Contract sprayers and mid-sized farms need to treat small, steep or wet fields where a tractor damages the crop or cannot go. They need a hexacopter agricultural spraying drone that one or two people can lift off a pickup, unfold, fill and fly along rows by itself. Between flights they refill the tank and change the batteries at the field's edge, with wet gloves and no tools. The arms must fold for transport without loose parts, and no single slip of the hand may free an arm.

The drone works in spray mist, rain, mud and sun, and it is rinsed after use. Crop tops brush against the nozzles. Farm workshops should be able to open it and replace damaged parts.

It is a middle-priced machine: cost matters, but not ahead of a safe flight. The maker is a small machining and assembly shop. It can pay for a few small or simple moulds, but not for large hardened-steel tools, and it assembles at benches with hand tools.

| Need | Target or limit |
|---|---|
| Yearly volume | 200 |
| Spray liquid carried | 16 litres (16 kg) |
| Flight time, taking off full | 10 minutes |
| Mass with batteries, tank empty | 25 kg at most |
| Width over turning propellers | 2.7 m at most |
| Folded for transport | within a 1.3 m circle, 0.75 m high |
| Spray rate, all nozzles | 4 l/min at least |
| Sprayed width | 4 m at least |
| Nozzles above the ground when parked | 200 mm at least |
| Sideways push on a nozzle | 20 N without damage |
| Freeing an arm | two separate hand movements, no tools |
| Surroundings | outdoors, wet, 0 to 40 °C |

## Design

**1. What has to be lifted**

The mass budget is 21.5 kg with batteries. My sum of the parts comes nearer 24.7 kg with leads and hoses, so I size the loads for that. With 16 kg of liquid it takes off at 40.7 kg, and each rotor hovers at 40.7 × 9.81 / 6 = 67 N. I want about twice that for gusts, so the arms are sized for 130 N per rotor.

**2. Rotor spacing sets the width**

Six rotors on an 814 mm radius stand 814 mm apart. Propellers of 760 mm leave 54 mm between tips, and span 2 × (814 + 380) = 2,388 mm. Propellers of 813 mm would leave 1 mm. Propellers of 711 mm would need about 7% more hovering power.

**3. Liquid and batteries near the middle**

The tank hangs under the frame, and the packs lie in a slot in its top. Behind the tank they would sit about 240 mm further aft. That is 5.8 × 9.81 × 0.24 = 14 N m of constant trim, or 5 N more on each rear rotor.

The tank is 3 mm HDPE, with 5 litres of air and foam above the 16 of liquid. Its floor falls 22° to a rear sump, so it still drains with the nose down. Only the filler and drain necks pierce the wall; everything else screws into blind bosses welded on the outside.

**4. Arms fold sideways**

Folding down would leave less than 0.1 m between each motor and the mud, and point its nozzle drop in under the tank. Folding sideways keeps motors and nozzles at their flying height.

The hinges stand on a 420 mm radius, so they are also 420 mm apart. The outer arm, 394 mm to the rotor, swings 108° and lays its motor beside the next hinge. With the blades folded back along the arms, everything fits a 1.15 m circle.

The arms are 40 × 37 mm carbon tubes. At the outer frame seat, full thrust gives 130 × 0.644 = 84 N m, or 55 MPa beside the clocking hole, before its local stress rise. Two seats 85 mm apart turn this into a couple of about 1 kN between two 2 mm plates of 7075 aluminium.

**5. A joint without slack**

A screwed collar over the joint would take several turns on each arm and collect grit. I use two milled sockets that meet face to face, a hinge pin on one side and a toggle latch on the other. Disc springs in the latch hold 1.5 kN and take up wear.

- Sideways, the latch holds 1,500 × 0.0655 = 98 N m before the faces part. That is a 249 N push at the rotor.
- Full thrust bends the joint with 130 × 0.394 = 51 N m. The faces bear 23 mm above the pin and latch, which together pull 2.2 kN. The latch's share is 30/65.5, or 1.0 kN, and the motor's peak can ask 1.0 × 5.5 / 4.5 = 1.2 kN. Four springs, nested in pairs, would hold only 1 kN, and the joint's lower edge would start to open. So the latch has six, nested in threes, and hovering takes about a third of their 1.5 kN.
- That preload bends the 4 mm link pin to at most 750 × 3.75 / 6.3 = 450 MPa, too much for soft stainless steel, so this pin and the lever's two are hardened.
- The lever rests 1 mm past dead centre. A sprung catch must be pressed before it opens.

**6. Motors and folding blades**

Hovering needs an estimated 2.3 N m at 2,770 rpm. The motor is rated for 3 N m and peaks at 5.5. Torque grows with thrust, so 130 N needs about 4.5 N m, which the motor gives only in short bursts. There is no gearing.

I buy the wound stator and magnets, and make the hub, bell, ring and shaft to suit the pod. Two 6901 bearings carry the shaft; the lower one takes the thrust and the upper one floats on a wave spring.

Each blade swings on an 8 mm shoulder bolt held at both ends. At 3,900 rpm it pulls with an estimated 2 kN. A 16 mm aluminium bush spreads this to 2,000 / (16 × 10) = 12.5 MPa on the nylon.

**7. Spray below the rotors**

One nozzle hangs under each motor on a 16 mm carbon rod. Six tips of 0.8 l/min give 4.8 l/min at 3 bar, and the pump delivers 5. Pins and hexagons key every flat fan square to the line of flight. The tips clear the ground by 240 mm.

A 20 N push at a tip gives 20 × 192 / 166 = 23 MPa in the rod at its socket, and about 470 N in the socket's screw.

**8. Standing full**

With the weight spread evenly, each splayed leg carries 100 N, 200 mm outside its seat: at most 20 N m, or 67 MPa in the 18 × 15 mm tube. A rib over each seat passes this moment to both plates.

**9. Power, leads and hoses**

Two 22.2 V, 488 Wh packs in series hold 976 Wh. At 4.9 kW that lasts 12 minutes, or 10 if 15% stays in the packs. Either of the two latching plugs isolates the aircraft. The main rail has no fuse, because one that blew would drop it. The packs' protection boards guard it, and their maker has yet to confirm that they stay on at the motors' 330 A peak.

Two 12 AWG wires and a signal lead run inside each arm, in a braided sleeve from the joint outward. A loose coil in the outer tube pays out the 55 mm that folding takes. The 8 mm spray hose runs outside, where it can be replaced. The three satellite antennas stand on masts above the canopy.

**How it is made, at 200 a year**

- Sockets, motor mounts, propeller hubs, seats and clamps: milled 6061-T6. On the sockets and mounts, most inside corners suit a 10 mm cutter.
- Pins, shafts, stator hubs, flux rings, rod sockets and mast feet: turned.
- Plates, pod covers, battery tray, safety catches and foam seals: cut from sheet, and bent where needed.
- Canopy and lower shell: vacuum-formed ASA on simple tools, so their walls need draft.
- Tank: rotation-moulded, because a blow mould costs too much for 200.
- Blades, skid tees and arm collars: injection-moulded. The blades' two tools, for parts 360 mm long, are the largest; each of the four is used 1,200 times a year or more, which unhardened steel stands.
- Bought: carbon tubes, stators, magnets, bearings, speed controllers, avionics, packs, pump, nozzles, fittings and fasteners.

**Order of assembly and service**

1. Screw seats, ribs, posts and power board to the lower plate. Insert the inner tubes and close with the upper plate.
2. Fit the lower shell, tank, legs and skids.
3. Thread on the collars. Build each hinge and latch on the bench, then clamp and rivet it to both tubes.
4. Build each motor, controller and drop rod on its mount. Draw the loom through the arm, clamp and rivet the mount, then pin on the nozzle.
5. Plug in the looms, fit the avionics, close the canopy and slide the collars home. Add masts, packs and, last, propellers.

For service, the collars slide out, the masts and three canopy screws come off, and then the canopy lifts far enough to unscrew its two antenna leads. Blades and motors unscrew too; a broken outer tube also needs its rivets drilled out and new ones set.

**Check against the brief**

| Target | Verdict |
|---|---|
| 200 a year, middle price | processes suit the volume; not costed, so parts and moulds must be quoted before release |
| 16 litres | met; 21 to the brim |
| 10 minutes | to be tested; 10 calculated |
| 25 kg | to be weighed; 24.7 estimated, over my 21.5 budget |
| 2.7 m over propellers | met, 2.39 m |
| Folded 1.3 m circle, 0.75 m high | met, 1.15 m and 0.64 m at the whip antennas |
| 4 l/min | to be tested; 4.8 by the tips' rating at 3 bar, less what hoses and valves lose |
| 4 m sprayed width | to be tested in the downwash |
| Nozzles 200 mm up | met, 240 mm |
| 20 N on a nozzle | to be tested; rod and screw are lightly loaded, as carbon tube takes hundreds of MPa and an M4 screw over 3 kN |
| Two movements, no tools | met: catch, then lever; no part comes off |
| Wet, 0 to 40 °C | to be tested: rain and rinsing, and the heat of motors and controllers at 40 °C |
| Refill and change packs in wet gloves | no tools needed for cap, strap and plugs; grip to be tried in gloves |
| Lifted by one or two | two carry about 12 kg each; one alone to be tried |
| Flies rows by itself | to be tested; flight controller and RTK positioning are aboard |

**Weak spots**

- The blade's eye and flute ends reach an estimated 70 MPa at full speed. This is the thinnest fatigue margin, and the first mouldings need a whirl test. A thrown blade can kill, and the motor's peak can drive it past full speed, to 3,900 × √(5.5 / 4.5) = 4,300 rpm, so both places need more section, until the wet nylon carries twice the pull it has there. This need is missed: twice 70 × 5.5 / 4.5 is 171 MPa, and wet PA6-GF30 breaks at about 100. The eye turns only 1.5 mm from the hub's block, so its wall, the neck between the flutes and the hub have to be worked out together. The whirl test must prove that the wet nylon carries this doubled pull, at 1.41 × 4,300 = 6,060 rpm, then repeat starts to 4,300 rpm for as many flights as a blade is to serve, and the blades will gain some grams.
- The mass leaves only 0.3 kg below the limit. The twelve blades use that up if each gains 25 g, so I must sum it again with the new roots, and lighten other parts if it passes 25 kg.

The model below still has the old blade roots. I won't release it for flight until they are changed and the new blades have passed the whirl test.

design.py (build123d, millimetres) builds the pieces and their assembly, and ends with product, the parts list, where each made piece names the folder of its shop programs. Its other words: bodies: what moves as one, the first standing still; joins: how the copies of a body hold; joints: a tree, each at 0 in the pose drawn; stops: copies that meet at the end of a range; followers: pushed along until they touch; cables: drawn only; order: each copy with the way it comes from, and how far; show: about six seconds of the product at work; limbs: a latch, tab or flap that bends as part of its piece; yearly: how many are made in a year; spec: the ratings, loads, sizes and flows of such a product; drives: what moves each axis; tools: tool points with their payload; balances: it walks, flies, swims or balances; tolerances: datums, sizes and fits that matter, by piece. Part 1 of 4:

FILE: design.py
"""Six-rotor folding crop sprayer, 16 litres. It flies toward +y; arm 1 points along +x, and the arms count anticlockwise."""
from functools import cache
from math import asin, atan2, cos, degrees, hypot, pi, radians, sin, sqrt, tan

from build123d import *


# Axes
ROTOR_R, FOLD_R, ARM_Z = 814, 420, 490
ARM_ANGLES = range(0, 360, 60)
FOLD_OPEN, LINK_OPEN, LEVER_OPEN, CATCH_OPEN = 108, 80, 90, 8

# Shop sizes
PITCH = {3: 0.5, 4: 0.7, 5: 0.8, 8: 1.25}
CLEAR = {3: 3.4, 4: 4.5, 5: 5.5, 8: 8.4}
CLINCH_HOLE = 4.2  # for an M3 clinch nut
CORNER = 5.2  # inside corners left by a 10 mm cutter
LEAD_IN = 0.5
SLIT = 1.2
RUN = 0.06  # play of a pin that turns

# Centre frame
PLATE_T, PLATE_A, DECK_END = 2, 186, (178, 30)  # thickness, half the lower plate's width across the flats, a corner of the upper plate
SEAT_H, SEAT_W, SEAT_T, SEAT_SLIT_Z, SEAT_BOLT_Y, FRAME_THREAD = 25, 58, 8, 10, 24.5, 9.5
SEAT_RS = (85, 170)
FLOOR_Z, DECK_Z = ARM_Z - SEAT_H, ARM_Z + SEAT_H + PLATE_T  # top faces of the two plates
UNDER_Z = FLOOR_Z - PLATE_T
WELL_D, HATCH_D = 128, 64
WINDOW_R, WINDOW_SIDE, WINDOWS = 92, 36, {30: 122, 90: 152, 150: 122, 210: 132, 270: 152, 330: 132}  # inner radius, distance from the arms, outer radius by angle
BOARD_D, BOARD_T, BOARD_LIFT, BOARD_HOLE_R, BOARD_HOLE_ANGLES = 116, 2, 15, 50, (30, 150, 210, 330)
ARM_PLUG_R, ARM_PLUG, PLUG_PIN_R, ARM_PINS, OUTLET_PINS, PIN_HOLE, TERMINAL_HOLE = 40, (30, 16, 8), 42.6, 7.2, 5, 2.7, 6.4  # XT60PW and XT30
TERMINALS, TERMINAL_D, TERMINAL_H, TERMINAL_NUT = ((-10, -14), (10, -14)), 12, 12, 4
OUTLETS, OUTLET_PLUG = ((-28, 16), (-28, -16)), (10, 5, 16)
SHELF, SHELF_T, SHELF_LIFT, SHELF_HOLES = (206, 150), 1.5, 10, ((0, -70), (0, 70), (-74, 0), (74, 0))
SHELF_SLOT_X, SHELF_SLOT = 42, (56, 16)
SHELF_Z = DECK_Z + SHELF_LIFT + SHELF_T
MAIN_PLUG_AT, MAIN_PLUG, MAIN_PLUG_EARS, MAIN_PLUG_Z, MAIN_PLUG_YS, MAIN_POLE_X = (28, -130), (28, 14), 20, -12, (-8, -24, -46), 7  # the three: floor and mouth of the shroud, end of the plug
COAX_HOLE_R, COAX_HOLE_D, RISER_R = 150, 6, 175  # leads rise between the upper plate's rim and the canopy

# Canopy and lower shell
CANOPY_A, CANOPY_RIM_Z, CANOPY_H, CANOPY_DRAFT, CANOPY_WALL, CANOPY_EDGE = 191, 465.5, 114.5, 3, 1.9, 10
TOP_R, TOP_H, TOP_STEP, TOP_EDGE = 148, 95, 7, 4
SHOULDER = ((175, 77), (204, 58))
VENT_ANGLE, VENT_SIZE, VENT_Z, VENT_PITCH, VENT_HOLE = 330, (22, 29), 25, 7, 4
POST_ANGLES, POST_X, POST_W, POST_H, POST_SCREW_X, POST_THREAD, CANOPY_SCREW_Z = (30, 150, 270), 171, 10, 16, 176, 7, 10.5
LIGHT_ANGLE, LIGHT_Y, LIGHT = 270, 31, (18, 14, 5)
BELLY_A, BELLY_DISH_A, BELLY_FLOOR_A, BELLY_H, BELLY_WALL, BELLY_SCREW_R = 116, 103, 94, 18, 1.95, 110
SEAL_T, SEAL_SQUEEZED, SEAL_A, SEAL_SPACER_D = 1.5, 1, 104, 6
GASKET_T, GASKET_A, GASKET_SQUEEZE, MEMBRANE, WEEP_AT = 3, 178, 1, (44, 68, 0.3), (0, -80)
BELLY_TOP_Z = UNDER_Z - SEAL_SQUEEZED
GROMMET_AT, GROMMET_HOLE, GROMMET_BORE = (-64, 37), 16, 12

# Antennas
MASTS = ((30, 22), (210, 22), (90, -22))  # canopy face, offset along it
MAST_R, MAST_D, MAST_TOP_Z, MAST_TAB_D, MAST_TAB_W = 213, 5, 625, 38, 24
FOOT_H, FOOT_D, FOOT_BASE_D, FOOT_STUD, FOOT_DEPTH, FOOT_BORE = 30, 10, 16, 8, 20, 3
DISC_D, DISC_H, DISC_DEPTH = 60, 14, 8
WHIP_ANGLES, WHIP_Y, WHIP_OUT, WHIP_L, SMA_HOLE = (30, 210), -15, 36, 165, 6.5
STUBS, STUB_L = ((135, -108), (138, -61)), 44

# Arms
TUBE_D, TUBE_BORE, TUBE_START, TUBE_SEAT = 40, 37, 78, 40.05  # the tubes are ground to 40 h8
RIVET_D, RIVET_HOLE, RIVET_X = 3.2, 3.3, 36
COLLAR_R, COLLAR_WALL, COLLAR_GRIP = PLATE_A, 2, 0.8
COLLAR = ((0, 37, 29), (8, 35, 28), (22, 28.5, 25), (40, 23.5, 22.5), (56, 21.6, 21.5), (64, 21.1, 21))  # along, half width, half height
CLIP_R, HOSE_D, CLIP_DROP = 313, 8, 28

# Fold joint
SOCKET_D, SOCKET_L, LAND_Z = 46, 56, 23.3
SOCKET_WEB, SOCKET_RECESS, SOCKET_WAY, LOOM_D, LOOM_GUIDE = 6, (35, 4), 22, 10, 19
EAR_W, EAR_TOP, EAR_FOOT_X, EAR_R, EAR_SCREW, SOCKET_SLIT_L = 14, 33, 40, 4, (51, 28), 25
PIN_Y, KNUCKLE_R, KNUCKLE_W, KNUCKLE_L, RAMP_XS, GAP_FLOOR_Y = 30, 6, 16, 13, (10, 26), 22.2
PIN_D, PIN_STEP_D, PIN_HEAD_T, PIN_FLAT, PIN_FLOAT, PIN_TAIL, DRAG_T, PIN_WASHER = 6, 8, 2, 4.5, 0.4, 11.5, 1, (10, 5.3, 1)
BRIDGE_X = KNUCKLE_R * tan(radians(FOLD_OPEN / 2))  # the middle knuckle meets the bridge at the end of the fold
# Disc springs 12 x 5.2 x 0.6, with a free cone of 0.35, in two nests that stand rim to rim.
# Pairs at the hinge are 3.1 high when free, and press with 1000 N as fitted; threes at the latch are 4.3 high, and press with 1500 N
SPRING_D, SPRING_BORE, SPRING_T, SPRING_CONE = 12, 5.2, 0.6, 0.09
STACK_NESTS = (2, 3)  # springs in each nest, at the hinge and at the latch
STACK_HS = [2 * (n * SPRING_T + SPRING_CONE) for n in STACK_NESTS]

# Toggle latch
LUG_Y, LUG_R, LUG_W, LUG_XS, HOOK_W, HOOK_L = -41, 2, 28, (11, 29), 16, 18
LEVER_AT, LEVER_W, LEVER_PLAY, LEVER_TIP, LEVER_T, LEVER_CHEEK = (17, -34.5), 15, 0.3, (-50, -16), 3, (-3, 5.5, -14)
CRANK = (6, -1)  # from the lever's pivot to the bolt's eye, which lies 1 mm past dead centre
HOOK_X, HOOK_LIP, HOOK_FLOOR_Y, LATCH_SLOT, TOGGLE_D, TOGGLE_T = -5, 1, -28, 7, 10, 7
BOLT_L, BOLT_THREAD, EYE_D, EYE_W, EYE_HOLE, BOLT_SLEEVE, DOWEL_D, DOWEL_FIT, STUB_PIN_L = 50, 16, 10, 6, 4.1, (6.4, 5.1, 22.6), 4, 0.03, 10
CATCH_T, CATCH_PIN, CATCH_AT, CATCH_SCREWS, CATCH_ROOT_X = 0.5, (3, 24), (-3, -44), ((25.5, -27.5), (25.5, -36.5)), 22
CATCH_TAB_XS, CATCH_BEND_Y, CATCH_TAB_L, CATCH_RAMP, CATCH_R = (-8, 8), -49, 8, 40, 2
LATCH_Y = LEVER_AT[1] + CRANK[1]
# The nut seats the bar in its saddle with 1500 N, and the springs give a further 0.08 at dead centre. They are drawn rigid, and the bar this far back
LATCH_GIVE = 0.15
TOGGLE_X = HOOK_X - LATCH_GIVE

# Motor pod; heights count from the arm's axis
POD_D, POD_WALL, POD_Z0, POD_Z1, POD_DECK, COVER_T = 92, 2, 1, 23, 3, 3
SLEEVE_D, SLEEVE_X, NECK_X, NECK_BACK_X, TUBE_END_X = 45, -78, -47, -30, -33
CLAMP_Y, CLAMP_H, CLAMP_END_X, CLAMP_XS, CLAMP_SCREW_Y, CLAMP_SEAT_Z, SPOT_D, NOTCH_D = 30, 12, -53, (-72, -60), 26.2, 5.5, 6.2, 6
LEAD_SLOT, LEAD_HOLE_Z, MOUNT_RIVET_X, PHASE_R, PHASE_HOLE_R, PHASE_HOLE, PHASE_D = (22, 12), 9.5, -44, 34.6, 33.5, 17, 3
COVER_SCREW_R, COVER_ANGLES, COVER_BOSS_D = 41, (0, 120, 240), 9
ESC, ESC_X, ESC_SCREW_Y, PHASE_PLUG, PHASE_PLUG_AT = (52, 40, 14), 3, 15, (18, 14, 12), (-11, 28, 1)
# Motor
MOTOR_PCD, PILOT_D, FLANGE_D, HUB_D, HUB_TOP_Z = 38, 28, 47, 32, 49
BEARING_BORE, BEARING_D, BEARING_W, BEARING_STEP, SHOULDER_D, BEARING_FIT, BEARING_SEAT = 12, 24, 6, 15.8, 21, 0.01, 24.02  # 6901
PRELOAD_SPRING, BEARING_SPACER = (23.6, 18, 1), (15, 12.1)  # the wave spring is 2.5 high when free, and presses with 60 N
STATOR_D, STATOR_H, STATOR_Z, SLOTS, WINDING, WINDING_RS, COIL_GAP = 81, 20, 29, 36, 2.5, (26, 38), 1.2
MAGNET_ID, POLES, RING_ID, RING_Z, RING_PRESS = 82, 42, 88, 24.5, 0.05
BELL_Z, BELL_T, BELL_WEB, BELL_BOSS_D, BELL_BOSS_T, BELL_NOSE_D, FAN_PORTS, FAN_PORT_W = 58, 6, 4, 34, 8, 15, 10, 16
SHAFT_HEAD, SHAFT_SHORT, PRESS, BOND, RETAINER = (16, 2), 0.5, 0.04, 0.06, (15, 2)

# Propellers, 30 x 11 inches
PROP_R, PROP_PITCH, PIVOT_X, ROOT_D, ROOT_T, ROOT_L = 380, 279, 30, 25, 10, 14
PIVOT_D, PIVOT_SHANK, PIVOT_THREAD, PIVOT_PILOT, BUSH_D, WASHER_T, WAVE_GAP = 8, 17, 5.5, 2.2, 16, 0.5, 0.7
PROP_PCD, PROP_END_R, PROP_HALF_W, PROP_BASE_T, PROP_TOP_T, PROP_BLOCK, PROP_BLOCK_R = 26, 11, 15, 8.5, 3, (32, 27), 4
PROP_HUB_H = PROP_BASE_T + ROOT_T + 2 * WASHER_T + WAVE_GAP
BLADE_LAND, BLADE_DRAFT, BLADE_CAMBER, BLADE_RISE = 1, 1.5, 0.05, 1
# Radius, leading edge, trailing edge, thickness; in the neck also how far the section has turned from a bar into a foil
BLADE = ((90, 16, -40, 5.2), (138, 17, -38.5, 5), (187, 16.5, -35.5, 4.7), (235, 15.5, -32, 4.1), (283, 13, -28.5, 3.3), (332, 9, -25, 2.5), (PROP_R, 2, -22, 1.8))
BLADE_NECK = ((58, 14.5, -17, 9, 0), (70, 15.5, -22, 8, 0.1), (78, 16, -28, 6.4, 0.75))
ROOT_SKIN, FLUTE_W = 3.4, 1.8
FLUTES = (((7.5, 8), (50, 11.5)), ((11, 2.7), (58, 5.5)), ((11, -2.7), (58, -1)), ((7.5, -8), (58, -7)), ((22, -12), (58, -13)), ((34, -16.5), (54, -19)))  # from and to
STOP_AT = (PROP_BLOCK[0] / 2 - PROP_BLOCK_R - PIVOT_X, PROP_BLOCK[1] / 2 - PROP_BLOCK_R)
BLADE_FOLD = round(degrees(atan2(STOP_AT[1], STOP_AT[0]) - asin((ROOT_D / 2 + PROP_BLOCK_R) / hypot(*STOP_AT))), 1)

# Nozzle drop; NOZZLE_Z counts from the arm's axis, the inlet's height from the nozzle's place
ROD_D, ROD_BORE, ROD_SOCKET_D, ROD_SOCKET_L, ROD_SOCKET_WEB, SUNK_HEAD_D = 16, 14, 21, 56, 10, 9
NOZZLE_Z, NOZZLE_SEAT, INLET_X, INLET_Z = -193, 4, -16, 38
NOZZLE_D = 20
NOZZLE_PIN_D, NOZZLE_PIN_Z, KEY_X, KEY_L, TIP_HEX = 3, 12, 7.2, 8, (12, 2.5)
HOSE_RISE, HOSE_BEND, HOSE_LEAN, HOSE_GRIP, COUPLING_L = 50, 25, 45, 14, 30

# Landing gear
LEG_D, LEG_BORE, LEG_SPLAY, LEG_YS, LEG_SLEEVE_D = 18, 15, 24, (-85, 55), 22
SKID_X, SKID_Y, SKID_L, FOAM_D, FOAM_L = 353, -15, 470, 30, 150
SKID_Z = FOAM_D / 2
LEG_X = SKID_X - (UNDER_Z - SKID_Z) * tan(radians(LEG_SPLAY))
LEG_L = (UNDER_Z - SKID_Z) / cos(radians(LEG_SPLAY))
LEG_SEAT_W, LEG_SEAT_L, LEG_SEAT_HALF, LEG_TOP, LEG_BOLT, LEG_FOOT, LEG_SCREW_XS = 25, 34, 12, 8, 22, (-41, 10), (-35, -19)
RIB_T, RIB_HEEL, RIB_TOP_X = 8, (7, 5), -13
LEG_SEAT_BORE = LEG_D + 0.1
TEE_D, TEE_HALF, TEE_H, TEE_WEB, TEE_GAP, TEE_SCREW, TEE_BOSS, TEE_DRAFT = 24, 22, 44, 3, 0.25, 17, (8, 12.5), 3.5
CLAMP_AT, CLAMP_T, CLAMP_D, CLAMP_ARM_W, CLAMP_FOOT, CLAMP_EAR, CLAMP_PINCH_X, TANK_SCREW_Y = 137, 12, 25, 8, (48, 4), (19, 12), 15, 18
CLAMP_SLIT = 3.2

# Tank; heights count from its widest line
TANK_Z, TANK_TOP, TANK_KEEL, TANK_BILGE_R, TANK_GAP, TANK_WALL, TANK_EDGE = 275, 138, -115, 100, 33, 3, 8
TANK_REAR = ((-178, 160), (-180, -30), (-164, -130))
TANK_FRONT, FLOOR_SLOPE = ((186, -10), (140, 160)), 22  # the floor drains aft with the nose down by as much
BAY_W, BAY_Z, BAY_END_Y, CHANNEL_W, CHANNEL_Z = 140, 39, 120, 40, 16
FILLER_Y, SNOUT_R, SNOUT_HALF, SNOUT_Z, FILLER_D, FILLER_H, FILLER_PITCH = 255, 56, 96, (14, 130), 60, 20, 4
DRAIN_Y, DRAIN_D, DRAIN_H, DRAIN_PITCH, SUMP_D, SUMP_Z = -104, 36, 18, 3, 50, -122
FILLER_HOLE, DRAIN_HOLE, CAP_DEPTH = 50, 25, 15
INSERT_D, INSERT_H, INSERT_THREAD, INSERT_FLANGE, TRAY_LIFT, GUTTER_W = 14, 10, 8, (26, 2.5), 1.5, 36
PUMP_Y, PUMP_HOLES, PUMP_PORT = 105, (64, 76), (48, 38)
PROBE_AT, PROBE_D, PROBE_X, PROBE_EAR_T = (-22, -15), 22, -25, 3
PACK, PACK_Y, PACK_TILT = (65, 230, 81), -53, 1.4  # a pack is tilted so far to pass the lips
TRAY_T, TRAY_END, TRAY_TAB = 2, 114, (30, 18)
TRAY_SCREWS, PAD_T, TRAY_HOOD, TRAY_LIP, TRAY_LIP_X, PACK_BOSS = (88, 140), 5, (60, 20), (24, 12), 46, (28, 20, 9, 60)
STRAP_W, STRAP_T, STRAP_Y = 25, 1.2, -94
TRAY_Z, GUTTER_Z = TANK_Z + BAY_Z + TRAY_LIFT, BAY_Z + TRAY_LIFT - INSERT_H

# Places
FLIP = Rot(180, 0, 0)
ARMS = [Pos(0, 0, ARM_Z) * Rot(0, 0, angle) for angle in ARM_ANGLES]
FOLDS = [arm * Pos(FOLD_R, 0, 0) for arm in ARMS]
PODS = [arm * Pos(ROTOR_R, 0, 0) for arm in ARMS]
HUBS = [pod * Pos(0, 0, BELL_Z) * Rot(0, 0, 90) for pod in PODS]
PIVOTS = [[hub * Rot(0, 0, turn) * Pos(PIVOT_X, 0, PROP_BASE_T) for turn in (0, 180)] for hub in HUBS]
NOZZLES = [pod * Pos(0, 0, NOZZLE_Z) for pod in PODS]
COUPLINGS = [nozzle * Pos(INLET_X - HOSE_BEND, 0, INLET_Z + HOSE_RISE) * Rot(0, -HOSE_LEAN, 0) * Pos(HOSE_BEND, 0, 9) for nozzle in NOZZLES]
LEG_SEATS = [Pos(side * LEG_X, y, UNDER_Z) * Rot(0, 0, 90 - 90 * side) for side in (1, -1) for y in LEG_YS]
LEGS = [seat * Rot(0, -LEG_SPLAY, 0) for seat in LEG_SEATS]
SKIDS = [Pos(side * SKID_X, SKID_Y, SKID_Z) * Rot(0, 0, 90 - 90 * side) * Rot(0, -LEG_SPLAY, 0) for side in (1, -1)]
MAST_SPOTS = [Rot(0, 0, angle) * Pos(MAST_R, y, 0) for angle, y in MASTS]
SEAT_BOLTS = [(r, y) for r in SEAT_RS for y in (-SEAT_BOLT_Y, SEAT_BOLT_Y)]
LEG_SCREWS = [seat * Pos(x, 0, 0) for seat in LEG_SEATS for x in LEG_SCREW_XS]
MAINS = [Pos(side * MAIN_PLUG_AT[0], MAIN_PLUG_AT[1], UNDER_Z) for side in (-1, 1)]
BOARD_HOLES = [Rot(0, 0, angle) * Pos(BOARD_HOLE_R, 0, 0) for angle in BOARD_HOLE_ANGLES]
BELLY_HOLES = [Rot(0, 0, angle + 30) * Pos(BELLY_SCREW_R, 0, 0) for angle in ARM_ANGLES]
TANK, CANOPY = Pos(0, 0, TANK_Z), Pos(0, 0, CANOPY_RIM_Z)


def on_wall(angle, y, z):
    """A place on the outside of the canopy's face at that angle, with z pointing out."""
    return Rot(0, 0, angle) * Pos(CANOPY_A - z * tan(radians(CANOPY_DRAFT)), y, z) * Rot(0, 90 - CANOPY_DRAFT, 0)


def on_bottom(x, y):
    """A place under the tank's sloping floor, with z pointing out."""
    front_y, front_z = TANK_FRONT[0]
    return Pos(x, y, front_z + (y - front_y) * tan(radians(FLOOR_SLOPE))) * Rot(180 + FLOOR_SLOPE, 0, 0)


def corners(length, width):
    return [(x * length / 2, y * width / 2) for x in (-1, 1) for y in (-1, 1)]


CANOPY_SCREWS = [on_wall(angle, 0, CANOPY_SCREW_Z) for angle in POST_ANGLES]
WHIPS = [on_wall(angle, WHIP_Y, CANOPY_SCREW_Z) for angle in WHIP_ANGLES]
VENT = on_wall(VENT_ANGLE, 0, VENT_Z)
VENTS = [VENT * Pos(u, v, 0) for i in range(-3, 4) for j in range(-5, 5)
         for u, v in [(i * VENT_PITCH * sqrt(3) / 2, (j + i % 2 / 2) * VENT_PITCH)] if hypot(u / VENT_SIZE[0], v / VENT_SIZE[1]) <= 1]
FILLER, DRAIN = Pos(0, FILLER_Y, SNOUT_Z[1]), Pos(0, DRAIN_Y, SUMP_Z) * FLIP
PUMP_PLACE, PROBE_PLACE = on_bottom(0, PUMP_Y), on_bottom(*PROBE_AT)
SIDE_INSERTS = [TANK.inverse() * leg * Pos(-TANK_GAP, y, -CLAMP_AT) * Rot(0, 90, 0) for leg in LEGS for y in (-TANK_SCREW_Y, TANK_SCREW_Y)]
BAY_INSERTS = [Pos(x, PACK_Y + y, GUTTER_Z) for x, y in corners(*TRAY_SCREWS)]
PUMP_INSERTS = [PUMP_PLACE * Pos(x, y, 0) for x, y in corners(*PUMP_HOLES)]
INSERTS = SIDE_INSERTS + BAY_INSERTS + PUMP_INSERTS + [PROBE_PLACE]


# Features
CUT, KEEP = Mode.SUBTRACT, Mode.INTERSECT


def bar(start, end, d, mode=Mode.ADD):
    """A cylinder from one point to another."""
    start, end = Vector(start), Vector(end)
    add(Solid.make_cylinder(d / 2, (end - start).length, Plane(start, z_dir=end - start)), mode=mode)


def block(xs, ys, zs, mode=Mode.ADD):
    """A box between two values on each axis."""
    low, high = zip(*map(sorted, (xs, ys, zs)))
    add(Solid.make_box(*(b - a for a, b in zip(low, high)), Plane(low)), mode=mode)


def holes(places, d, depth):
    """Holes that run along -z of each place, from just above it."""
    add([Solid.make_cylinder(d / 2, depth + 1, Plane(place * Pos(0, 0, -depth))) for place in places], mode=CUT)


def tapped(start, way, d, depth):
    """A blind thread, with the tap drill's hole going on under it."""
    start, way = Vector(start), Vector(way).normalized()
    bar(start - way, start + way * depth, d, CUT)
    bar(start, start + way * (depth + 2 * PITCH[d]), d - PITCH[d], CUT)


def outline(points, radii=None, plane=Plane.XY):
    """A closed polygon; radii gives the corners that are rounded, by their number."""
    with BuildSketch(plane) as sketch:
        with BuildLine():
            Polyline(*points, close=True)
        make_face()
        for k, radius in (radii or {}).items():
            fillet(sketch.vertices().sort_by_distance(Vector(*points[k]))[0], radius)
    return sketch.sketch


def spin(points, mode=Mode.ADD, place=Location()):
    """Revolves a polygon of (radius, z) about z."""
    add(place * Solid.revolve(outline(points, plane=Plane.XZ).face(), 360, Axis.Z), mode=mode)


def inside_corners(sketch):
    """The re-entrant corners of the sketch that is being built."""
    face = sketch.sketch_local.face()
    ring = [Vector(cos(k * pi / 12 + 0.1), sin(k * pi / 12 + 0.1)) * 0.05 for k in range(24)]
    return [v for v in face.vertices() if sum(face.is_inside(Vector(v) + step) for step in ring) > 13]


def rectangle(xs, ys, mode=Mode.ADD):
    with Locations((sum(xs) / 2, sum(ys) / 2)):
        Rectangle(abs(xs[1] - xs[0]), abs(ys[1] - ys[0]), mode=mode)


def round_holes(points, d):
    with Locations(*points):
        Circle(d / 2, mode=CUT)


def twelve_sides(half_width, radius, z=0):
    """A twelve-sided face with a flat toward each arm and one between."""
    with BuildSketch(Plane.XY.offset(z)) as sketch:
        RegularPolygon(half_width, 12, major_radius=False, rotation=15)
        fillet(sketch.vertices(), radius)
    return sketch.sketch


def at(place, x=0, y=0, z=0):
    return [round(v, 3) for v in (place * Pos(x, y, z)).position]


def along(place, x=0, y=0, z=0):
    return [round(v, 5) for v in (place * Pos(x, y, z)).position - place.position]


def flat_points(places):
    return [tuple(at(place)[:2]) for place in places]


# Centre frame
SEAT_HOLES = flat_points(arm * Pos(x, y, 0) for arm in ARMS for x, y in SEAT_BOLTS)
SEAT_THREADS = ((-SEAT_BOLT_Y, -SEAT_H), (SEAT_BOLT_Y, -SEAT_H), (-SEAT_BOLT_Y, SEAT_H), (SEAT_BOLT_Y, SEAT_SLIT_Z))
TUBE_STOPS = [arm * Pos(r, 0, UNDER_Z - ARM_Z) for r in SEAT_RS for arm in ARMS]
SOCKET_HOLES = [Pos(x, 0, -UNDER_Z) * main for main in MAINS for x in (-MAIN_PLUG_EARS, MAIN_PLUG_EARS)]
LOWER_PLATE_NUTS = flat_points(BOARD_HOLES + BELLY_HOLES + SOCKET_HOLES)
COAX_HOLES = [Rot(0, 0, angle) * Pos(COAX_HOLE_R, y * 1.5, 0) for angle, y in MASTS]


def make_lower_plate():
    with BuildPart() as plate:
        with BuildSketch() as sketch:
            add(twelve_sides(PLATE_A, CANOPY_EDGE))
            with Locations(*MAST_SPOTS):
                Circle(MAST_TAB_D / 2)
                Rectangle(MAST_TAB_D, MAST_TAB_W, align=(Align.MAX, Align.CENTER))
            fillet(inside_corners(sketch), 2)
            Circle(HATCH_D / 2, mode=CUT)
            round_holes(SEAT_HOLES + flat_points(TUBE_STOPS + LEG_SCREWS), CLEAR[4])
            round_holes(flat_points(Rot(0, 0, angle) * Pos(POST_SCREW_X, 0, 0) for angle in POST_ANGLES), CLEAR[3])
            round_holes(flat_points(MAST_SPOTS), CLEAR[8])
            round_holes(flat_points(COAX_HOLES), COAX_HOLE_D)
            round_holes(STUBS, SMA_HOLE)
            round_holes([GROMMET_AT], GROMMET_HOLE)
            round_holes(LOWER_PLATE_NUTS, CLINCH_HOLE)
            with Locations(*flat_points(MAINS)):
                RectangleRounded(MAIN_PLUG[0] + 0.6, MAIN_PLUG[1] + 0.6, 2, mode=CUT)
        extrude(amount=PLATE_T)
    return plate.part


def make_upper_plate():
    with BuildPart() as plate:
        with BuildSketch():
            add(outline(flat_points(arm * Pos(DECK_END[0], side * DECK_END[1], 0) for arm in ARMS for side in (-1, 1)), dict.fromkeys(range(12), CANOPY_EDGE)))
            Circle(WELL_D / 2, mode=CUT)
            for angle, reach in WINDOWS.items():
                half = [(r, r * tan(pi / 6) - WINDOW_SIDE / cos(pi / 6)) for r in (reach, WINDOW_R)]
                add(outline(half + [(r, -y) for r, y in half[::-1]], dict.fromkeys(range(4), 8)), rotation=angle, mode=CUT)
            round_holes(SEAT_HOLES + flat_points(LEG_SCREWS), CLEAR[4])
            round_holes(SHELF_HOLES, CLINCH_HOLE)
        extrude(amount=PLATE_T)
    return plate.part


def make_arm_seat():
    """A slit clamp for the 40 mm tube, whose axis is x. The middle screw below reaches into the tube's wall, and clocks it."""
    with BuildPart() as seat:
        with BuildSketch(Plane.YZ):
            Rectangle(SEAT_W, 2 * SEAT_H)
            Circle(TUBE_SEAT / 2, mode=CUT)
            rectangle((0, SEAT_W), (SEAT_SLIT_Z, SEAT_SLIT_Z + CLAMP_SLIT), CUT)
        extrude(amount=SEAT_T / 2, both=True)
        for y, z in SEAT_THREADS:
            tapped((0, y, z), (0, 0, -z), 4, FRAME_THREAD)
        bar((0, SEAT_BOLT_Y, SEAT_SLIT_Z + 1), (0, SEAT_BOLT_Y, SEAT_H), CLEAR[4], CUT)
        bar((0, 0, -SEAT_H), (0, 0, 0), 4, CUT)
    return seat.part


def make_leg_rib():
    # Stands over a leg seat, and passes the leg's moment to both plates as forces in their planes
    toe, (heel, rise), height = LEG_FOOT[0], RIB_HEEL, 2 * SEAT_H
    with BuildPart() as rib:
        extrude(outline([(toe, 0), (heel, 0), (heel, rise), (RIB_TOP_X, height), (toe, height)], plane=Plane.XZ), RIB_T / 2, both=True)
        for x in LEG_SCREW_XS:
            tapped((x, 0, 0), (0, 0, 1), 4, FRAME_THREAD)
            tapped((x, 0, height), (0, 0, -1), 4, FRAME_THREAD)
    return rib.part


def make_avionics_plate():
    with BuildPart() as plate:
        with BuildSketch():
            RectangleRounded(*SHELF, 30)
            with Locations((-SHELF_SLOT_X, 0), (SHELF_SLOT_X, 0)):
                SlotOverall(*SHELF_SLOT, rotation=90, mode=CUT)
            round_holes(SHELF_HOLES, CLEAR[3])
        extrude(amount=SHELF_T)
    return plate.part


def make_power_board():
    with BuildPart() as board:
        with BuildSketch():
            Circle(BOARD_D / 2)
            round_holes(flat_points(BOARD_HOLES), 3.2)
            round_holes(TERMINALS, TERMINAL_HOLE)
            round_holes(flat_points(arm * Pos(PLUG_PIN_R, side * ARM_PINS / 2, 0) for arm in ARMS for side in (-1, 1)), PIN_HOLE)
            round_holes([(x + side * OUTLET_PINS / 2, y) for x, y in OUTLETS for side in (-1, 1)], PIN_HOLE)
        extrude(amount=BOARD_T)
    return board.part


POST_FACE = Pos(-POST_SCREW_X, 0, CANOPY_RIM_Z - FLOOR_Z) * on_wall(0, 0, CANOPY_SCREW_Z) * Pos(0, 0, -CANOPY_WALL)


def make_canopy_post():
    """Stands on the lower plate, its origin at its screw; its outer face leans with the canopy's wall."""
    x, _, z = at(POST_FACE)
    lean, back = tan(radians(CANOPY_DRAFT)), POST_X - POST_SCREW_X
    with BuildPart() as post:
        extrude(outline([(back, 0), (x + z * lean, 0), (x - (POST_H - z) * lean, POST_H), (back, POST_H)], {3: 3}, Plane.XZ), POST_W / 2, both=True)
        bar((0, 0, 0), (0, 0, POST_H), 3, CUT)
        tapped(at(POST_FACE), along(POST_FACE, z=-1), 3, POST_THREAD)
    return post.part


def canopy_profile(wall):
    """Half the section of the domed top, its step and the shoulder."""
    edge, foot = (TOP_R - 2 - wall, TOP_H - 0.8 * wall), (TOP_R - wall, TOP_H - TOP_STEP - 0.8 * wall)
    mid, end = ((r, z - 1.15 * wall) for r, z in SHOULDER)
    with BuildSketch(Plane.XZ) as profile:
        with BuildLine():
            TangentArc((0, CANOPY_H - wall), edge, tangent=(1, 0))
            Line(edge, foot)
            ThreePointArc(foot, mid, end)
            Polyline(end, (end[0], -30), (0, -30), (0, CANOPY_H - wall))
        make_face()
        fillet(profile.vertices().sort_by_distance(Vector(edge))[0], TOP_EDGE - wall)
        fillet(profile.vertices().sort_by_distance(Vector(foot))[0], 2 + wall)
    return profile.sketch


@cache
def canopy_body(wall=0.0, below=0.0):
    """A twelve-sided drum under a round shoulder, with a stepped, domed top."""
    lean, (mid, end) = tan(radians(CANOPY_DRAFT)), SHOULDER
    with BuildPart() as body:
        loft([twelve_sides(CANOPY_A - wall - z * lean, CANOPY_EDGE - wall, z) for z in (-below, CANOPY_H + 5)], ruled=True)
        revolve(canopy_profile(wall), Axis.Z, mode=KEEP)
        eaves = [e for e in body.edges() if e.bounding_box().min.Z > end[1] - wall and e.bounding_box().max.Z < mid[1]]
        fillet(eaves, TOP_EDGE - wall)
    return body.part


def collar_opening():
    """Seen along an arm: the oval that seals on the collar, and the way in for the tube."""
    with BuildSketch() as opening:
        Ellipse(COLLAR[0][1] - COLLAR_GRIP, COLLAR[0][2] - COLLAR_GRIP)
        rectangle((-TUBE_D / 2 - 0.5, TUBE_D / 2 + 0.5), (-COLLAR[0][2] - 2, 0))
    return opening.sketch


def light_opening():
    with BuildSketch() as opening:
        RectangleRounded(LIGHT[1] + 2, 2 * LIGHT[2], 1.6)
    return opening.sketch


ARCHES = [on_wall(angle, 0, ARM_Z - CANOPY_RIM_Z) * Rot(0, CANOPY_DRAFT, 90) for angle in ARM_ANGLES]
LIGHT_NOTCH = on_wall(LIGHT_ANGLE, LIGHT_Y, 0) * Rot(0, CANOPY_DRAFT, 90)


def make_canopy():
    with BuildPart() as canopy:
        add(canopy_body())
        add(canopy_body(CANOPY_WALL, 1), mode=CUT)
        for place in ARCHES:
            extrude(place * collar_opening(), 8, both=True, mode=CUT)
        extrude(LIGHT_NOTCH * light_opening(), 4, both=True, mode=CUT)
        holes(VENTS, VENT_HOLE, 3)
        holes(CANOPY_SCREWS, CLEAR[3], 3)
        holes(WHIPS, SMA_HOLE, 3)
    return canopy.part


def make_rim_gasket():
    # Self-adhesive closed-cell foam on the lower plate's rim; the canopy's wall and the collars squeeze its edge
    posts = [(Rot(0, 0, angle), POST_X, POST_W) for angle in POST_ANGLES] + [(Rot(0, 0, LIGHT_ANGLE) * Pos(0, LIGHT_Y, 0), CANOPY_A + 2 - LIGHT[0], LIGHT[1])]
    with BuildPart() as gasket:
        with BuildSketch():
            add(twelve_sides(CANOPY_A - CANOPY_WALL + GASKET_SQUEEZE, CANOPY_EDGE - CANOPY_WALL + GASKET_SQUEEZE))
            add(twelve_sides(GASKET_A, CANOPY_EDGE), mode=CUT)
            for place, back, width in posts:
                with Locations(place):
                    rectangle((back - 5, PLATE_A), (-width / 2 - 5, width / 2 + 5))
                    rectangle((back, CANOPY_A), (-width / 2, width / 2), CUT)
            with PolarLocations(0, len(ARMS)):
                rectangle((COLLAR_R + GASKET_SQUEEZE / 2, CANOPY_A), (-TUBE_D / 2 - 1, TUBE_D / 2 + 1), CUT)
            with Locations(*(Pos(0, 0, -UNDER_Z) * seat for seat in LEG_SEATS)):
                rectangle((0, RIB_HEEL[0] + 0.5), (-RIB_T / 2 - 0.5, RIB_T / 2 + 0.5), CUT)
        extrude(amount=GASKET_T)
    return gasket.part


def belly_body(wall=0.0, above=0.0):
    """The dish, hanging from z = 0."""
    lean = (BELLY_DISH_A - BELLY_FLOOR_A) / BELLY_H
    with BuildPart() as body:
        loft([twelve_sides(BELLY_DISH_A + z * lean - wall * hypot(1, lean), 12 - wall, z) for z in (wall - BELLY_H, above)], ruled=True)
        fillet(body.edges().group_by(Axis.Z)[0], 5 - wall)
    return body.part


DISTRIBUTOR_HOLES, DISTRIBUTOR_THREAD = ((0, -12), (0, 12)), 8


def make_lower_shell():
    with BuildPart() as shell:
        extrude(twelve_sides(BELLY_A, 12), -BELLY_WALL)
        add(belly_body())
        add(belly_body(BELLY_WALL, 1), mode=CUT)
        holes(BELLY_HOLES + [Pos(x, y, BELLY_WALL - BELLY_H) for x, y in (*DISTRIBUTOR_HOLES, WEEP_AT)], CLEAR[3], 3)
        holes([Pos(*GROMMET_AT, BELLY_WALL - BELLY_H)], GROMMET_HOLE, 3)
    return shell.part


def make_shell_seal():
    # Self-adhesive closed-cell foam, squeezed by a third down to the spacers in its holes
    with BuildPart() as seal:
        with BuildSketch():
            add(twelve_sides(BELLY_A, 12))
            add(twelve_sides(SEAL_A, 12), mode=CUT)
            round_holes(flat_points(BELLY_HOLES), SEAL_SPACER_D)
        extrude(amount=SEAL_T)
    return seal.part


def collar_body(wall=0.0):
    with BuildPart() as body:
        for z, half_width, half_height in COLLAR:
            with BuildSketch(Plane.XY.offset(z)):
                Ellipse(half_width - wall, half_height - wall)
        loft()
    return body.part


def make_arm_collar():
    """An oval trumpet along z, whose narrow end grips the tube."""
    with BuildPart() as collar:
        add(collar_body())
        add(collar_body(COLLAR_WALL), mode=CUT)
        bar((0, 0, 0), (0, 0, COLLAR[-1][0]), 0.98 * TUBE_D, CUT)
    return collar.part


# Fold joint: x along the arm, with the two sockets' faces at x = 0
def socket_section(knuckle=0.0, lug=0.0):
    """The sleeve with its two ribs; knuckle and lug are the heights of what stands out at the sides."""
    with BuildSketch(Plane.YZ) as section:
        Circle(SOCKET_D / 2)
        Rectangle(EAR_W, 2 * EAR_TOP)
        if knuckle:
            rectangle((0, PIN_Y + KNUCKLE_R), (-knuckle / 2, knuckle / 2))
        if lug:
            rectangle((LUG_Y, 0), (-lug / 2, lug / 2))
        fillet(inside_corners(section), CORNER)
    return section.sketch


def socket(way, knuckle, knuckle_length, lug, lug_xs):
    """What both sockets share; way is the side of x = 0 on which the sleeve lies."""
    with BuildPart() as part:
        extrude(socket_section(), SOCKET_L, dir=(way, 0, 0))
        extrude(socket_section(knuckle), knuckle_length, dir=(way, 0, 0))
        extrude(Pos(way * lug_xs[0], 0, 0) * socket_section(lug=lug), lug_xs[1] - lug_xs[0], dir=(way, 0, 0))
        fillet(part.edges().filter_by(Axis.Z).group_by(Axis.Y)[0], LUG_R)
        ear = [(0, LAND_Z), (EAR_FOOT_X, LAND_Z), (EAR_SCREW[0] - 2, EAR_TOP - 0.2), (SOCKET_L, EAR_TOP - 0.2)]
        side = [(way * x, z) for x, z in ear] + [(way * x, -z) for x, z in ear[::-1]]
        extrude(outline(side, {1: CORNER, 2: EAR_R, 3: EAR_R, 4: EAR_R, 5: EAR_R, 6: CORNER}, Plane.XZ), 50, both=True, mode=KEEP)
        height = min(knuckle / 2, LAND_Z)
        bar((0, PIN_Y, -height), (0, PIN_Y, height), 2 * KNUCKLE_R)
        bore, (recess, depth), c = TUBE_SEAT / 2, SOCKET_RECESS, LEAD_IN
        spin([(0, 0), (recess / 2 + c, 0), (recess / 2, c), (recess / 2, depth), (SOCKET_WAY / 2, depth), (SOCKET_WAY / 2, SOCKET_WEB), (bore, SOCKET_WEB),
              (bore, SOCKET_L - c), (bore + c, SOCKET_L), (0, SOCKET_L)], CUT, Rot(0, 90 * way, 0))
        bar((way * RIVET_X, -SOCKET_D, 0), (way * RIVET_X, SOCKET_D, 0), RIVET_HOLE, CUT)
        block((way * (SOCKET_L - SOCKET_SLIT_L), way * SOCKET_L), (-SLIT / 2, SLIT / 2), (-EAR_TOP, EAR_TOP), CUT)
        for z in (-EAR_SCREW[1], EAR_SCREW[1]):
            bar((way * EAR_SCREW[0], -EAR_W, z), (way * EAR_SCREW[0], 0, z), CLEAR[3], CUT)
            bar((way * EAR_SCREW[0], 0, z), (way * EAR_SCREW[0], EAR_W, z), 3, CUT)
        bar((0, PIN_Y, -EAR_TOP), (0, PIN_Y, EAR_TOP), PIN_D, CUT)
    return part.part


GAP_ZS = (-KNUCKLE_W / 2 - DRAG_T, KNUCKLE_W / 2 + DRAG_T + PIN_FLOAT)
PIN_KEY_Y, PIN_KEY_Z = PIN_Y - PIN_FLAT - RUN, LAND_Z - PIN_HEAD_T - PIN_FLOAT


def make_inner_socket():
    with BuildPart() as part:
        add(socket(-1, 2 * EAR_TOP, KNUCKLE_L, HOOK_W, (0, HOOK_L)))
        with BuildSketch(Plane.YZ.offset(-BRIDGE_X)):
            with Locations((GAP_FLOOR_Y + 15, sum(GAP_ZS) / 2)):
                RectangleRounded(30, GAP_ZS[1] - GAP_ZS[0], 1.6)
        extrude(amount=BRIDGE_X + KNUCKLE_R, mode=CUT)
        bar((0, PIN_Y, 0), (0, PIN_Y, LAND_Z), PIN_STEP_D, CUT)
        block((-KNUCKLE_L, KNUCKLE_R), (PIN_KEY_Y, PIN_Y + KNUCKLE_R), (PIN_KEY_Z, LAND_Z), CUT)
        # The hook: a saddle for the toggle bar, a lip that keeps it in, and a land on which it slides out
        with BuildSketch():
            with Locations((HOOK_X - CORNER, LATCH_Y)):
                Circle(CORNER)
            rectangle((-HOOK_L, HOOK_X - CORNER), (LUG_Y, LATCH_Y + CORNER))
            rectangle((-HOOK_L, HOOK_X - HOOK_LIP), (LUG_Y, LATCH_Y))
        extrude(amount=HOOK_W, both=True, mode=CUT)
        block((-HOOK_L, 0), (LUG_Y, HOOK_FLOOR_Y), (-LATCH_SLOT / 2, LATCH_SLOT / 2), CUT)
    return part.part


def make_outer_socket():
    (start, end), gap = RAMP_XS, (LEVER_W + LEVER_PLAY) / 2
    with BuildPart() as part:
        add(socket(1, KNUCKLE_W, end, LUG_W, LUG_XS))
        extrude(outline([(start, PIN_Y + KNUCKLE_R), (end, LAND_Z + 1), (end, PIN_Y + KNUCKLE_R)]), KNUCKLE_W, both=True, mode=CUT)
        block(LUG_XS, (LUG_Y, -LAND_Z), (-gap, gap), CUT)
        bar((*LEVER_AT, -LUG_W), (*LEVER_AT, LUG_W), DOWEL_D - DOWEL_FIT, CUT)
        for x, y in CATCH_SCREWS:
            bar((x, y, -LUG_W), (x, y, 0), 3, CUT)
    return part.part


def pin_profile():
    """From the tip of the M5 thread to the head."""
    r, step, head, c = (PIN_D - RUN) / 2, (PIN_STEP_D - RUN) / 2, KNUCKLE_R, LEAD_IN
    tip, neck, shoulder, under = -LAND_Z - PIN_TAIL, 1 - LAND_Z, KNUCKLE_W / 2 + DRAG_T, LAND_Z - PIN_HEAD_T
    return [(2.5 - c, tip), (2.5, tip + c), (2.5, neck), (r, neck + c), (r, shoulder), (step, shoulder), (step, under), (head, under), (head, LAND_Z - c), (head - c, LAND_Z)]


def make_hinge_pin():
    profile = pin_profile()
    with BuildPart() as pin:
        spin([(0, profile[0][1]), *profile, (0, LAND_Z)])
        block((-KNUCKLE_R, KNUCKLE_R), (-KNUCKLE_R, -PIN_FLAT), (0, LAND_Z), CUT)
    return pin.part


LEVER_UNDER = LUG_Y - LEVER_AT[1]
CATCH_HOLE = (CATCH_AT[0] - LEVER_AT[0], CATCH_AT[1] - LEVER_AT[1])


def make_latch_lever():
    """Its pivot is z. Shut, the bolt's pull holds the handle down on the hook; open, its tail meets the floor of the lug."""
    tail, heel, (tip_x, tip_y), (cheek_x, cheek_y, foot_x) = -LEVER_AT[1] - LAND_Z, HOOK_X - HOOK_LIP - LEVER_AT[0], LEVER_TIP, LEVER_CHEEK
    points = [(tail, LEVER_UNDER - LEVER_T), (tail, cheek_y), (cheek_x, cheek_y), (foot_x, LEVER_UNDER), (heel, LEVER_UNDER), (tip_x, tip_y + LEVER_T), (tip_x, tip_y)]
    with BuildPart() as lever:
        with BuildSketch():
            add(outline(points, {0: 1.4, 1: cheek_y, 2: cheek_y, 3: CORNER, 5: 1.4, 6: 1.4}))
            round_holes([(0, 0)], DOWEL_D + DOWEL_FIT)
            round_holes([CRANK], DOWEL_D - DOWEL_FIT)
            round_holes([CATCH_HOLE], CATCH_PIN[0] - DOWEL_FIT)
        extrude(amount=LEVER_W / 2, both=True)
        block((tip_x, tail), (LEVER_UNDER, cheek_y), (-LATCH_SLOT / 2, LATCH_SLOT / 2), CUT)
    return lever.part


def make_toggle_bar():
    # Rides on the eye bolt, which runs along x; its round side lies in the hook, and the springs bear on its flat
    with BuildPart() as toggle:
        Cylinder(TOGGLE_D / 2, HOOK_W)
        block((-TOGGLE_D, TOGGLE_D / 2 - TOGGLE_T), (-TOGGLE_D, TOGGLE_D), (-HOOK_W, HOOK_W), CUT)
        bar((-TOGGLE_D, 0, 0), (TOGGLE_D, 0, 0), SPRING_BORE, CUT)
    return toggle.part


def catch_leaf():
    """The flat part of the safety catch."""
    (left, right), end, inner = CATCH_TAB_XS, LUG_XS[1], CATCH_SCREWS[0][1] + 3.5
    points = [(left, CATCH_BEND_Y), (right, CATCH_BEND_Y), (right, CATCH_BEND_Y + 2), (CATCH_ROOT_X, LUG_Y), (end, LUG_Y), (end, inner), (CATCH_ROOT_X, inner), (left, LUG_Y)]
    with BuildSketch() as leaf:
        add(outline(points, {2: 1, 4: 2, 5: 2, 7: 2}))
        round_holes([*CATCH_SCREWS, CATCH_AT], CLEAR[3])
    return leaf.sketch


def make_safety_catch():
    # A leaf under the lug, at z = 0. The lever's pin rides up the tab and clicks into the hole; a finger on the tab lets it go
    with BuildPart() as catch:
        extrude(catch_leaf(), -CATCH_T)
        edge = catch.faces().sort_by(Axis.Y)[0]
        bend = Axis((0, CATCH_BEND_Y, -CATCH_T - CATCH_R), (1, 0, 0))
        revolve(edge, bend, CATCH_RAMP)
        extrude(edge.rotate(bend, CATCH_RAMP), CATCH_TAB_L)
    return catch.part


# Motor pod: z is the rotor's axis, and the arm comes from -x
COVER_HOLES = flat_points(Rot(0, 0, angle) * Pos(COVER_SCREW_R, 0, 0) for angle in COVER_ANGLES)
MOTOR_HOLES = corners(MOTOR_PCD / sqrt(2), MOTOR_PCD / sqrt(2))
PROP_HOLES = corners(PROP_PCD / sqrt(2), PROP_PCD / sqrt(2))
CLAMP_HOLES = [(x, y) for x in CLAMP_XS for y in (-CLAMP_SCREW_Y, CLAMP_SCREW_Y)]
CLAMP_NOTCHES = [(sum(CLAMP_XS) / 2, y) for y in (-CLAMP_Y, CLAMP_Y)]
COVER_THREAD = 7

def make_motor_mount():
    neck = (-SLEEVE_D / 2, SLEEVE_D / 2)
    with BuildPart() as mount:
        with BuildSketch(Plane.YZ.offset(SLEEVE_X)) as section:
            Circle(SLEEVE_D / 2)
            Rectangle(2 * CLAMP_Y, CLAMP_H)
            fillet(inside_corners(section), CORNER)
        extrude(amount=NECK_BACK_X - SLEEVE_X)
        with BuildSketch() as plan:
            rectangle((SLEEVE_X, NECK_BACK_X), neck)
            rectangle((SLEEVE_X, CLAMP_END_X), (-CLAMP_Y, CLAMP_Y))
            fillet(inside_corners(plan), CORNER)
            fillet([v for v in plan.vertices() if abs(v.Y) > CLAMP_Y - 0.1], 2)
        extrude(amount=SLEEVE_D, both=True, mode=KEEP)
        with BuildSketch(Plane.XY.offset(POD_Z0)) as cup:
            Circle(POD_D / 2)
            rectangle((NECK_X, 0), neck)
            fillet(inside_corners(cup), CORNER)
        extrude(amount=POD_Z1 - POD_Z0)
        # Room for the speed controller
        with BuildSketch(Plane.XY.offset(POD_Z0)) as room:
            Circle(POD_D / 2 - POD_WALL)
            rectangle((-POD_D, NECK_BACK_X), (-POD_D, POD_D), CUT)
            round_holes(COVER_HOLES, COVER_BOSS_D)
            offset(amount=-CORNER)
            offset(amount=CORNER)
        extrude(amount=POD_Z1 - POD_DECK - POD_Z0, mode=CUT)
        depth = TUBE_END_X - SLEEVE_X
        spin([(0, 0), (TUBE_SEAT / 2 + LEAD_IN, 0), (TUBE_SEAT / 2, LEAD_IN), (TUBE_SEAT / 2, depth), (0, depth)], CUT, Pos(SLEEVE_X, 0, 0) * Rot(0, 90, 0))
        # The arm's XT60 plug passes this slot
        with BuildSketch(Plane.YZ.offset(TUBE_END_X)):
            with Locations((0, LEAD_HOLE_Z)):
                SlotOverall(*LEAD_SLOT)
        extrude(amount=NECK_BACK_X + 1 - TUBE_END_X, mode=CUT)
        bar((MOUNT_RIVET_X, 0, -SLEEVE_D), (MOUNT_RIVET_X, 0, 0), RIVET_HOLE, CUT)
        holes([Pos(x, y, CLAMP_H) for x, y in CLAMP_NOTCHES], NOTCH_D, 2 * CLAMP_H)
        block((SLEEVE_X, CLAMP_END_X), (-CLAMP_Y, CLAMP_Y), (-SLIT / 2, SLIT / 2), CUT)
        for x, y in CLAMP_HOLES:
            bar((x, y, CLAMP_SEAT_Z), (x, y, CLAMP_H), SPOT_D, CUT)
            bar((x, y, 0), (x, y, CLAMP_H), CLEAR[3], CUT)
            bar((x, y, 0), (x, y, -CLAMP_H), 3, CUT)
        holes([Pos(0, 0, POD_Z1)], PILOT_D, POD_DECK)
        holes([Pos(x, y, POD_Z1) for x, y in MOTOR_HOLES], CLEAR[4], POD_DECK)
        # The motor's MT60 plug passes this hole and its grommet
        holes([Pos(0, -PHASE_HOLE_R, POD_Z1)], PHASE_HOLE, POD_DECK)
        for x, y in COVER_HOLES:
            tapped((x, y, POD_Z0), (0, 0, 1), 3, COVER_THREAD)
    return mount.part


def make_pod_cover():
    """Closes the pod from below, cools the speed controller and carries the drop rod."""
    with BuildPart() as cover:
        with BuildSketch():
            Circle(POD_D / 2)
            rectangle((-POD_D, NECK_BACK_X + 0.3), (-SLEEVE_D / 2 - 0.3, SLEEVE_D / 2 + 0.3), CUT)
            round_holes(COVER_HOLES + [(0, -ESC_SCREW_Y), (0, ESC_SCREW_Y)], CLEAR[3])
            round_holes([(KEY_X, 0)], NOZZLE_PIN_D)
        extrude(amount=COVER_T)
        with Locations((0, 0, COVER_T)):
            CounterSinkHole(CLEAR[4] / 2, SUNK_HEAD_D / 2, counter_sink_angle=90)
    return cover.part


def stator_hub_profiles():
    """Its outside and its bore, each from the pilot to the top; z = 0 stands on the mount's deck."""
    seat, top, flange, c = BEARING_SEAT / 2, HUB_TOP_Z - POD_Z1, STATOR_Z - POD_Z1, LEAD_IN
    pilot, low, hub, floor = (PILOT_D - RUN) / 2, 0.5 - POD_DECK, (HUB_D - BOND) / 2, top - BEARING_W - PRELOAD_SPRING[2]
    return ([(pilot - c, low), (pilot, low + c), (pilot, 0), (FLANGE_D / 2, 0), (FLANGE_D / 2, flange), (hub, flange), (hub, top - c), (hub - c, top)],
            [(seat + c, low), (seat, low + c), (seat, BEARING_W), (SHOULDER_D / 2, BEARING_W), (SHOULDER_D / 2, floor), (seat, floor), (seat, top - c), (seat + c, top)])


def make_stator_hub():
    # The lower bearing is bonded in and takes the thrust; the upper one floats on the wave spring
    outside, bore = stator_hub_profiles()
    with BuildPart() as part:
        spin(outside + bore[::-1])
        holes([Pos(x, y, STATOR_Z - POD_Z1) for x, y in MOTOR_HOLES], 4, STATOR_Z - POD_Z1)
    return part.part


BELL_UNDER, SPIGOT_R = HUB_TOP_Z - BELL_Z, (RING_ID + RING_PRESS) / 2
BELL_RIM = [(SPIGOT_R - LEAD_IN, BELL_UNDER), (SPIGOT_R, BELL_UNDER + LEAD_IN), (SPIGOT_R, -BELL_T), (POD_D / 2, -BELL_T)]


def make_bell_cap():
    """Its top face is z = 0. The nose bears on the upper bearing, the flux ring is pressed on the spigot with retaining compound, and the magnets butt against that.
    The lands between the ports are a radial fan, which draws air in under the ring and up between the coils, and throws it out at the seam."""
    bore, c = BEARING_BORE / 2, LEAD_IN
    with BuildPart() as cap:
        spin([(bore, BELL_UNDER), *BELL_RIM, (POD_D / 2, -c), (POD_D / 2 - c, 0), (bore + c, 0), (bore, -c)])
        spin([(BELL_NOSE_D / 2, BELL_UNDER), (MAGNET_ID / 2, BELL_UNDER), (MAGNET_ID / 2, -BELL_WEB), (BELL_BOSS_D / 2, -BELL_WEB), (BELL_BOSS_D / 2, -BELL_BOSS_T), (BELL_NOSE_D / 2, -BELL_BOSS_T)], CUT)
        with BuildSketch(Plane.XY.offset(-BELL_WEB)):
            with PolarLocations(SPIGOT_R, FAN_PORTS):
                Rectangle(FAN_PORT_W, FAN_PORT_W)
        extrude(amount=BELL_UNDER, mode=CUT)
        holes([Pos(x, y, 0) for x, y in PROP_HOLES], 3, BELL_BOSS_T)
    return cap.part


RING_H = BELL_Z - BELL_T - RING_Z


def make_flux_ring():
    with BuildPart() as ring:
        spin([(RING_ID / 2 + LEAD_IN, 0), (POD_D / 2 - LEAD_IN, 0), (POD_D / 2, LEAD_IN), (POD_D / 2, RING_H - LEAD_IN), (POD_D / 2 - LEAD_IN, RING_H),
              (RING_ID / 2 + LEAD_IN, RING_H), (RING_ID / 2, RING_H - LEAD_IN), (RING_ID / 2, LEAD_IN)])
    return ring.part


SHAFT_L, SHAFT_THREAD, SPACER_L = BELL_Z - POD_Z1 - SHAFT_SHORT, 11, HUB_TOP_Z - POD_Z1 - 2 * BEARING_W


def shaft_profile():
    """From the tip to the head, which bears on the bell at z = 0 and centres the propeller hub."""
    r, tight, head, seat = (BEARING_BORE + BEARING_FIT) / 2, (BEARING_BORE + PRESS) / 2, SHAFT_HEAD[0] / 2, HUB_TOP_Z - BELL_Z + 1
    return [(r - LEAD_IN, -SHAFT_L), (r, LEAD_IN - SHAFT_L), (r, seat - 0.5), (tight, seat), (tight, 0), (head, 0), (head, SHAFT_HEAD[1] - LEAD_IN), (head - LEAD_IN, SHAFT_HEAD[1])]


def make_motor_shaft():
    with BuildPart() as shaft:
        spin([(0, -SHAFT_L), *shaft_profile(), (0, SHAFT_HEAD[1])])
        tapped((0, 0, -SHAFT_L), (0, 0, 1), 5, SHAFT_THREAD)
    return shaft.part


def make_bearing_spacer():
    # The shaft's screw clamps both inner rings and this tube against the bell's nose, so that none of its force passes the balls
    with BuildPart() as spacer:
        with BuildSketch():
            Circle(BEARING_SPACER[0] / 2)
            Circle(BEARING_SPACER[1] / 2, mode=CUT)
        extrude(amount=SPACER_L)
    return spacer.part


def rod_socket_profiles():
    """Its outside and its bore, each from the mouth to the web."""
    r, bore = ROD_SOCKET_D / 2, (ROD_D + 2 * BOND) / 2
    return ([(r - 1, -ROD_SOCKET_L), (r, 1 - ROD_SOCKET_L), (r, 0)], [(bore + LEAD_IN, -ROD_SOCKET_L), (bore, LEAD_IN - ROD_SOCKET_L), (bore, -ROD_SOCKET_WEB)])


def make_rod_socket():
    outside, bore = rod_socket_profiles()
    with BuildPart() as part:
        spin([*outside, (0, 0), (0, -ROD_SOCKET_WEB), *bore[::-1]])
        holes([Location()], 4, ROD_SOCKET_WEB)
        holes([Pos(KEY_X, 0, 0)], NOZZLE_PIN_D, KEY_L - COVER_T + 1)
    return part.part


# Propellers
def hub_outline():
    """An oval of four arcs."""
    big = (PIVOT_X ** 2 + PROP_HALF_W ** 2 - PROP_END_R ** 2) / (2 * (PROP_HALF_W - PROP_END_R))
    touch = Vector(PIVOT_X, big - PROP_HALF_W).normalized() * PROP_END_R + Vector(PIVOT_X, 0)
    with BuildSketch() as oval:
        with BuildLine():
            for s in (1, -1):
                ThreePointArc((s * touch.X, touch.Y), (s * (PIVOT_X + PROP_END_R), 0), (s * touch.X, -touch.Y))
                ThreePointArc((touch.X, s * touch.Y), (0, s * PROP_HALF_W), (-touch.X, s * touch.Y))
        make_face()
    return oval.sketch


def make_propeller_hub():
    with BuildPart() as hub:
        extrude(hub_outline(), PROP_BASE_T, dir=(0, 0, 1))
        with BuildSketch():
            RectangleRounded(*PROP_BLOCK, PROP_BLOCK_R)
        extrude(amount=PROP_HUB_H)
        bar((0, 0, 0), (0, 0, PROP_HUB_H), SHAFT_HEAD[0] + RUN, CUT)
        holes([Pos(x, y, PROP_HUB_H) for x, y in PROP_HOLES], CLEAR[3], PROP_HUB_H)
        for d, depth in ((5, PROP_BASE_T), (PIVOT_D, PIVOT_PILOT)):
            holes([Pos(x, 0, PROP_BASE_T) for x in (-PIVOT_X, PIVOT_X)], d, depth)
    return hub.part


def make_hub_plate():
    with BuildPart() as plate:
        with BuildSketch():
            add(hub_outline())
            round_holes([(-PIVOT_X, 0), (PIVOT_X, 0)], PIVOT_D)
            round_holes(PROP_HOLES, CLEAR[3])
            round_holes([(0, 0)], 10)
        extrude(amount=PROP_TOP_T, dir=(0, 0, 1))
    return plate.part


def blade_section(radius, lead, trail, thickness, foil=1.0):
    """A cambered section at the propeller's pitch; foil = 0 gives the root's flat bar."""
    chord, top, bottom = lead - trail, [], []
    slope, land = foil * min(PROP_PITCH / (2 * pi * radius), 0.36), thickness + foil * (BLADE_LAND - thickness)
    for u in (0, 0.04, 0.12, 0.3, 0.5, 0.75, 1):
        y = lead - u * chord
        middle = slope * y + foil * (BLADE_CAMBER * chord * 4 * u * (1 - u) + BLADE_RISE * radius / PROP_R)
        half = (land + (thickness - land) * 2.6 * sqrt(u) * (1 - u)) / 2
        top.append((radius - PIVOT_X, y - (1 - 2 * u) * land * tan(radians(BLADE_DRAFT)), middle + half))
        bottom.append((radius - PIVOT_X, y, middle - half))
    steps = [0, 0.06, 0.14, 0.31, 0.5, 0.75, 1]
    curves = [Edge.make_spline([Vector(p) for p in points], parameters=steps) for points in (top, bottom)]
    return Face(Wire([curves[0], Edge.make_line(top[-1], bottom[-1]), curves[1], Edge.make_line(bottom[0], top[0])]))
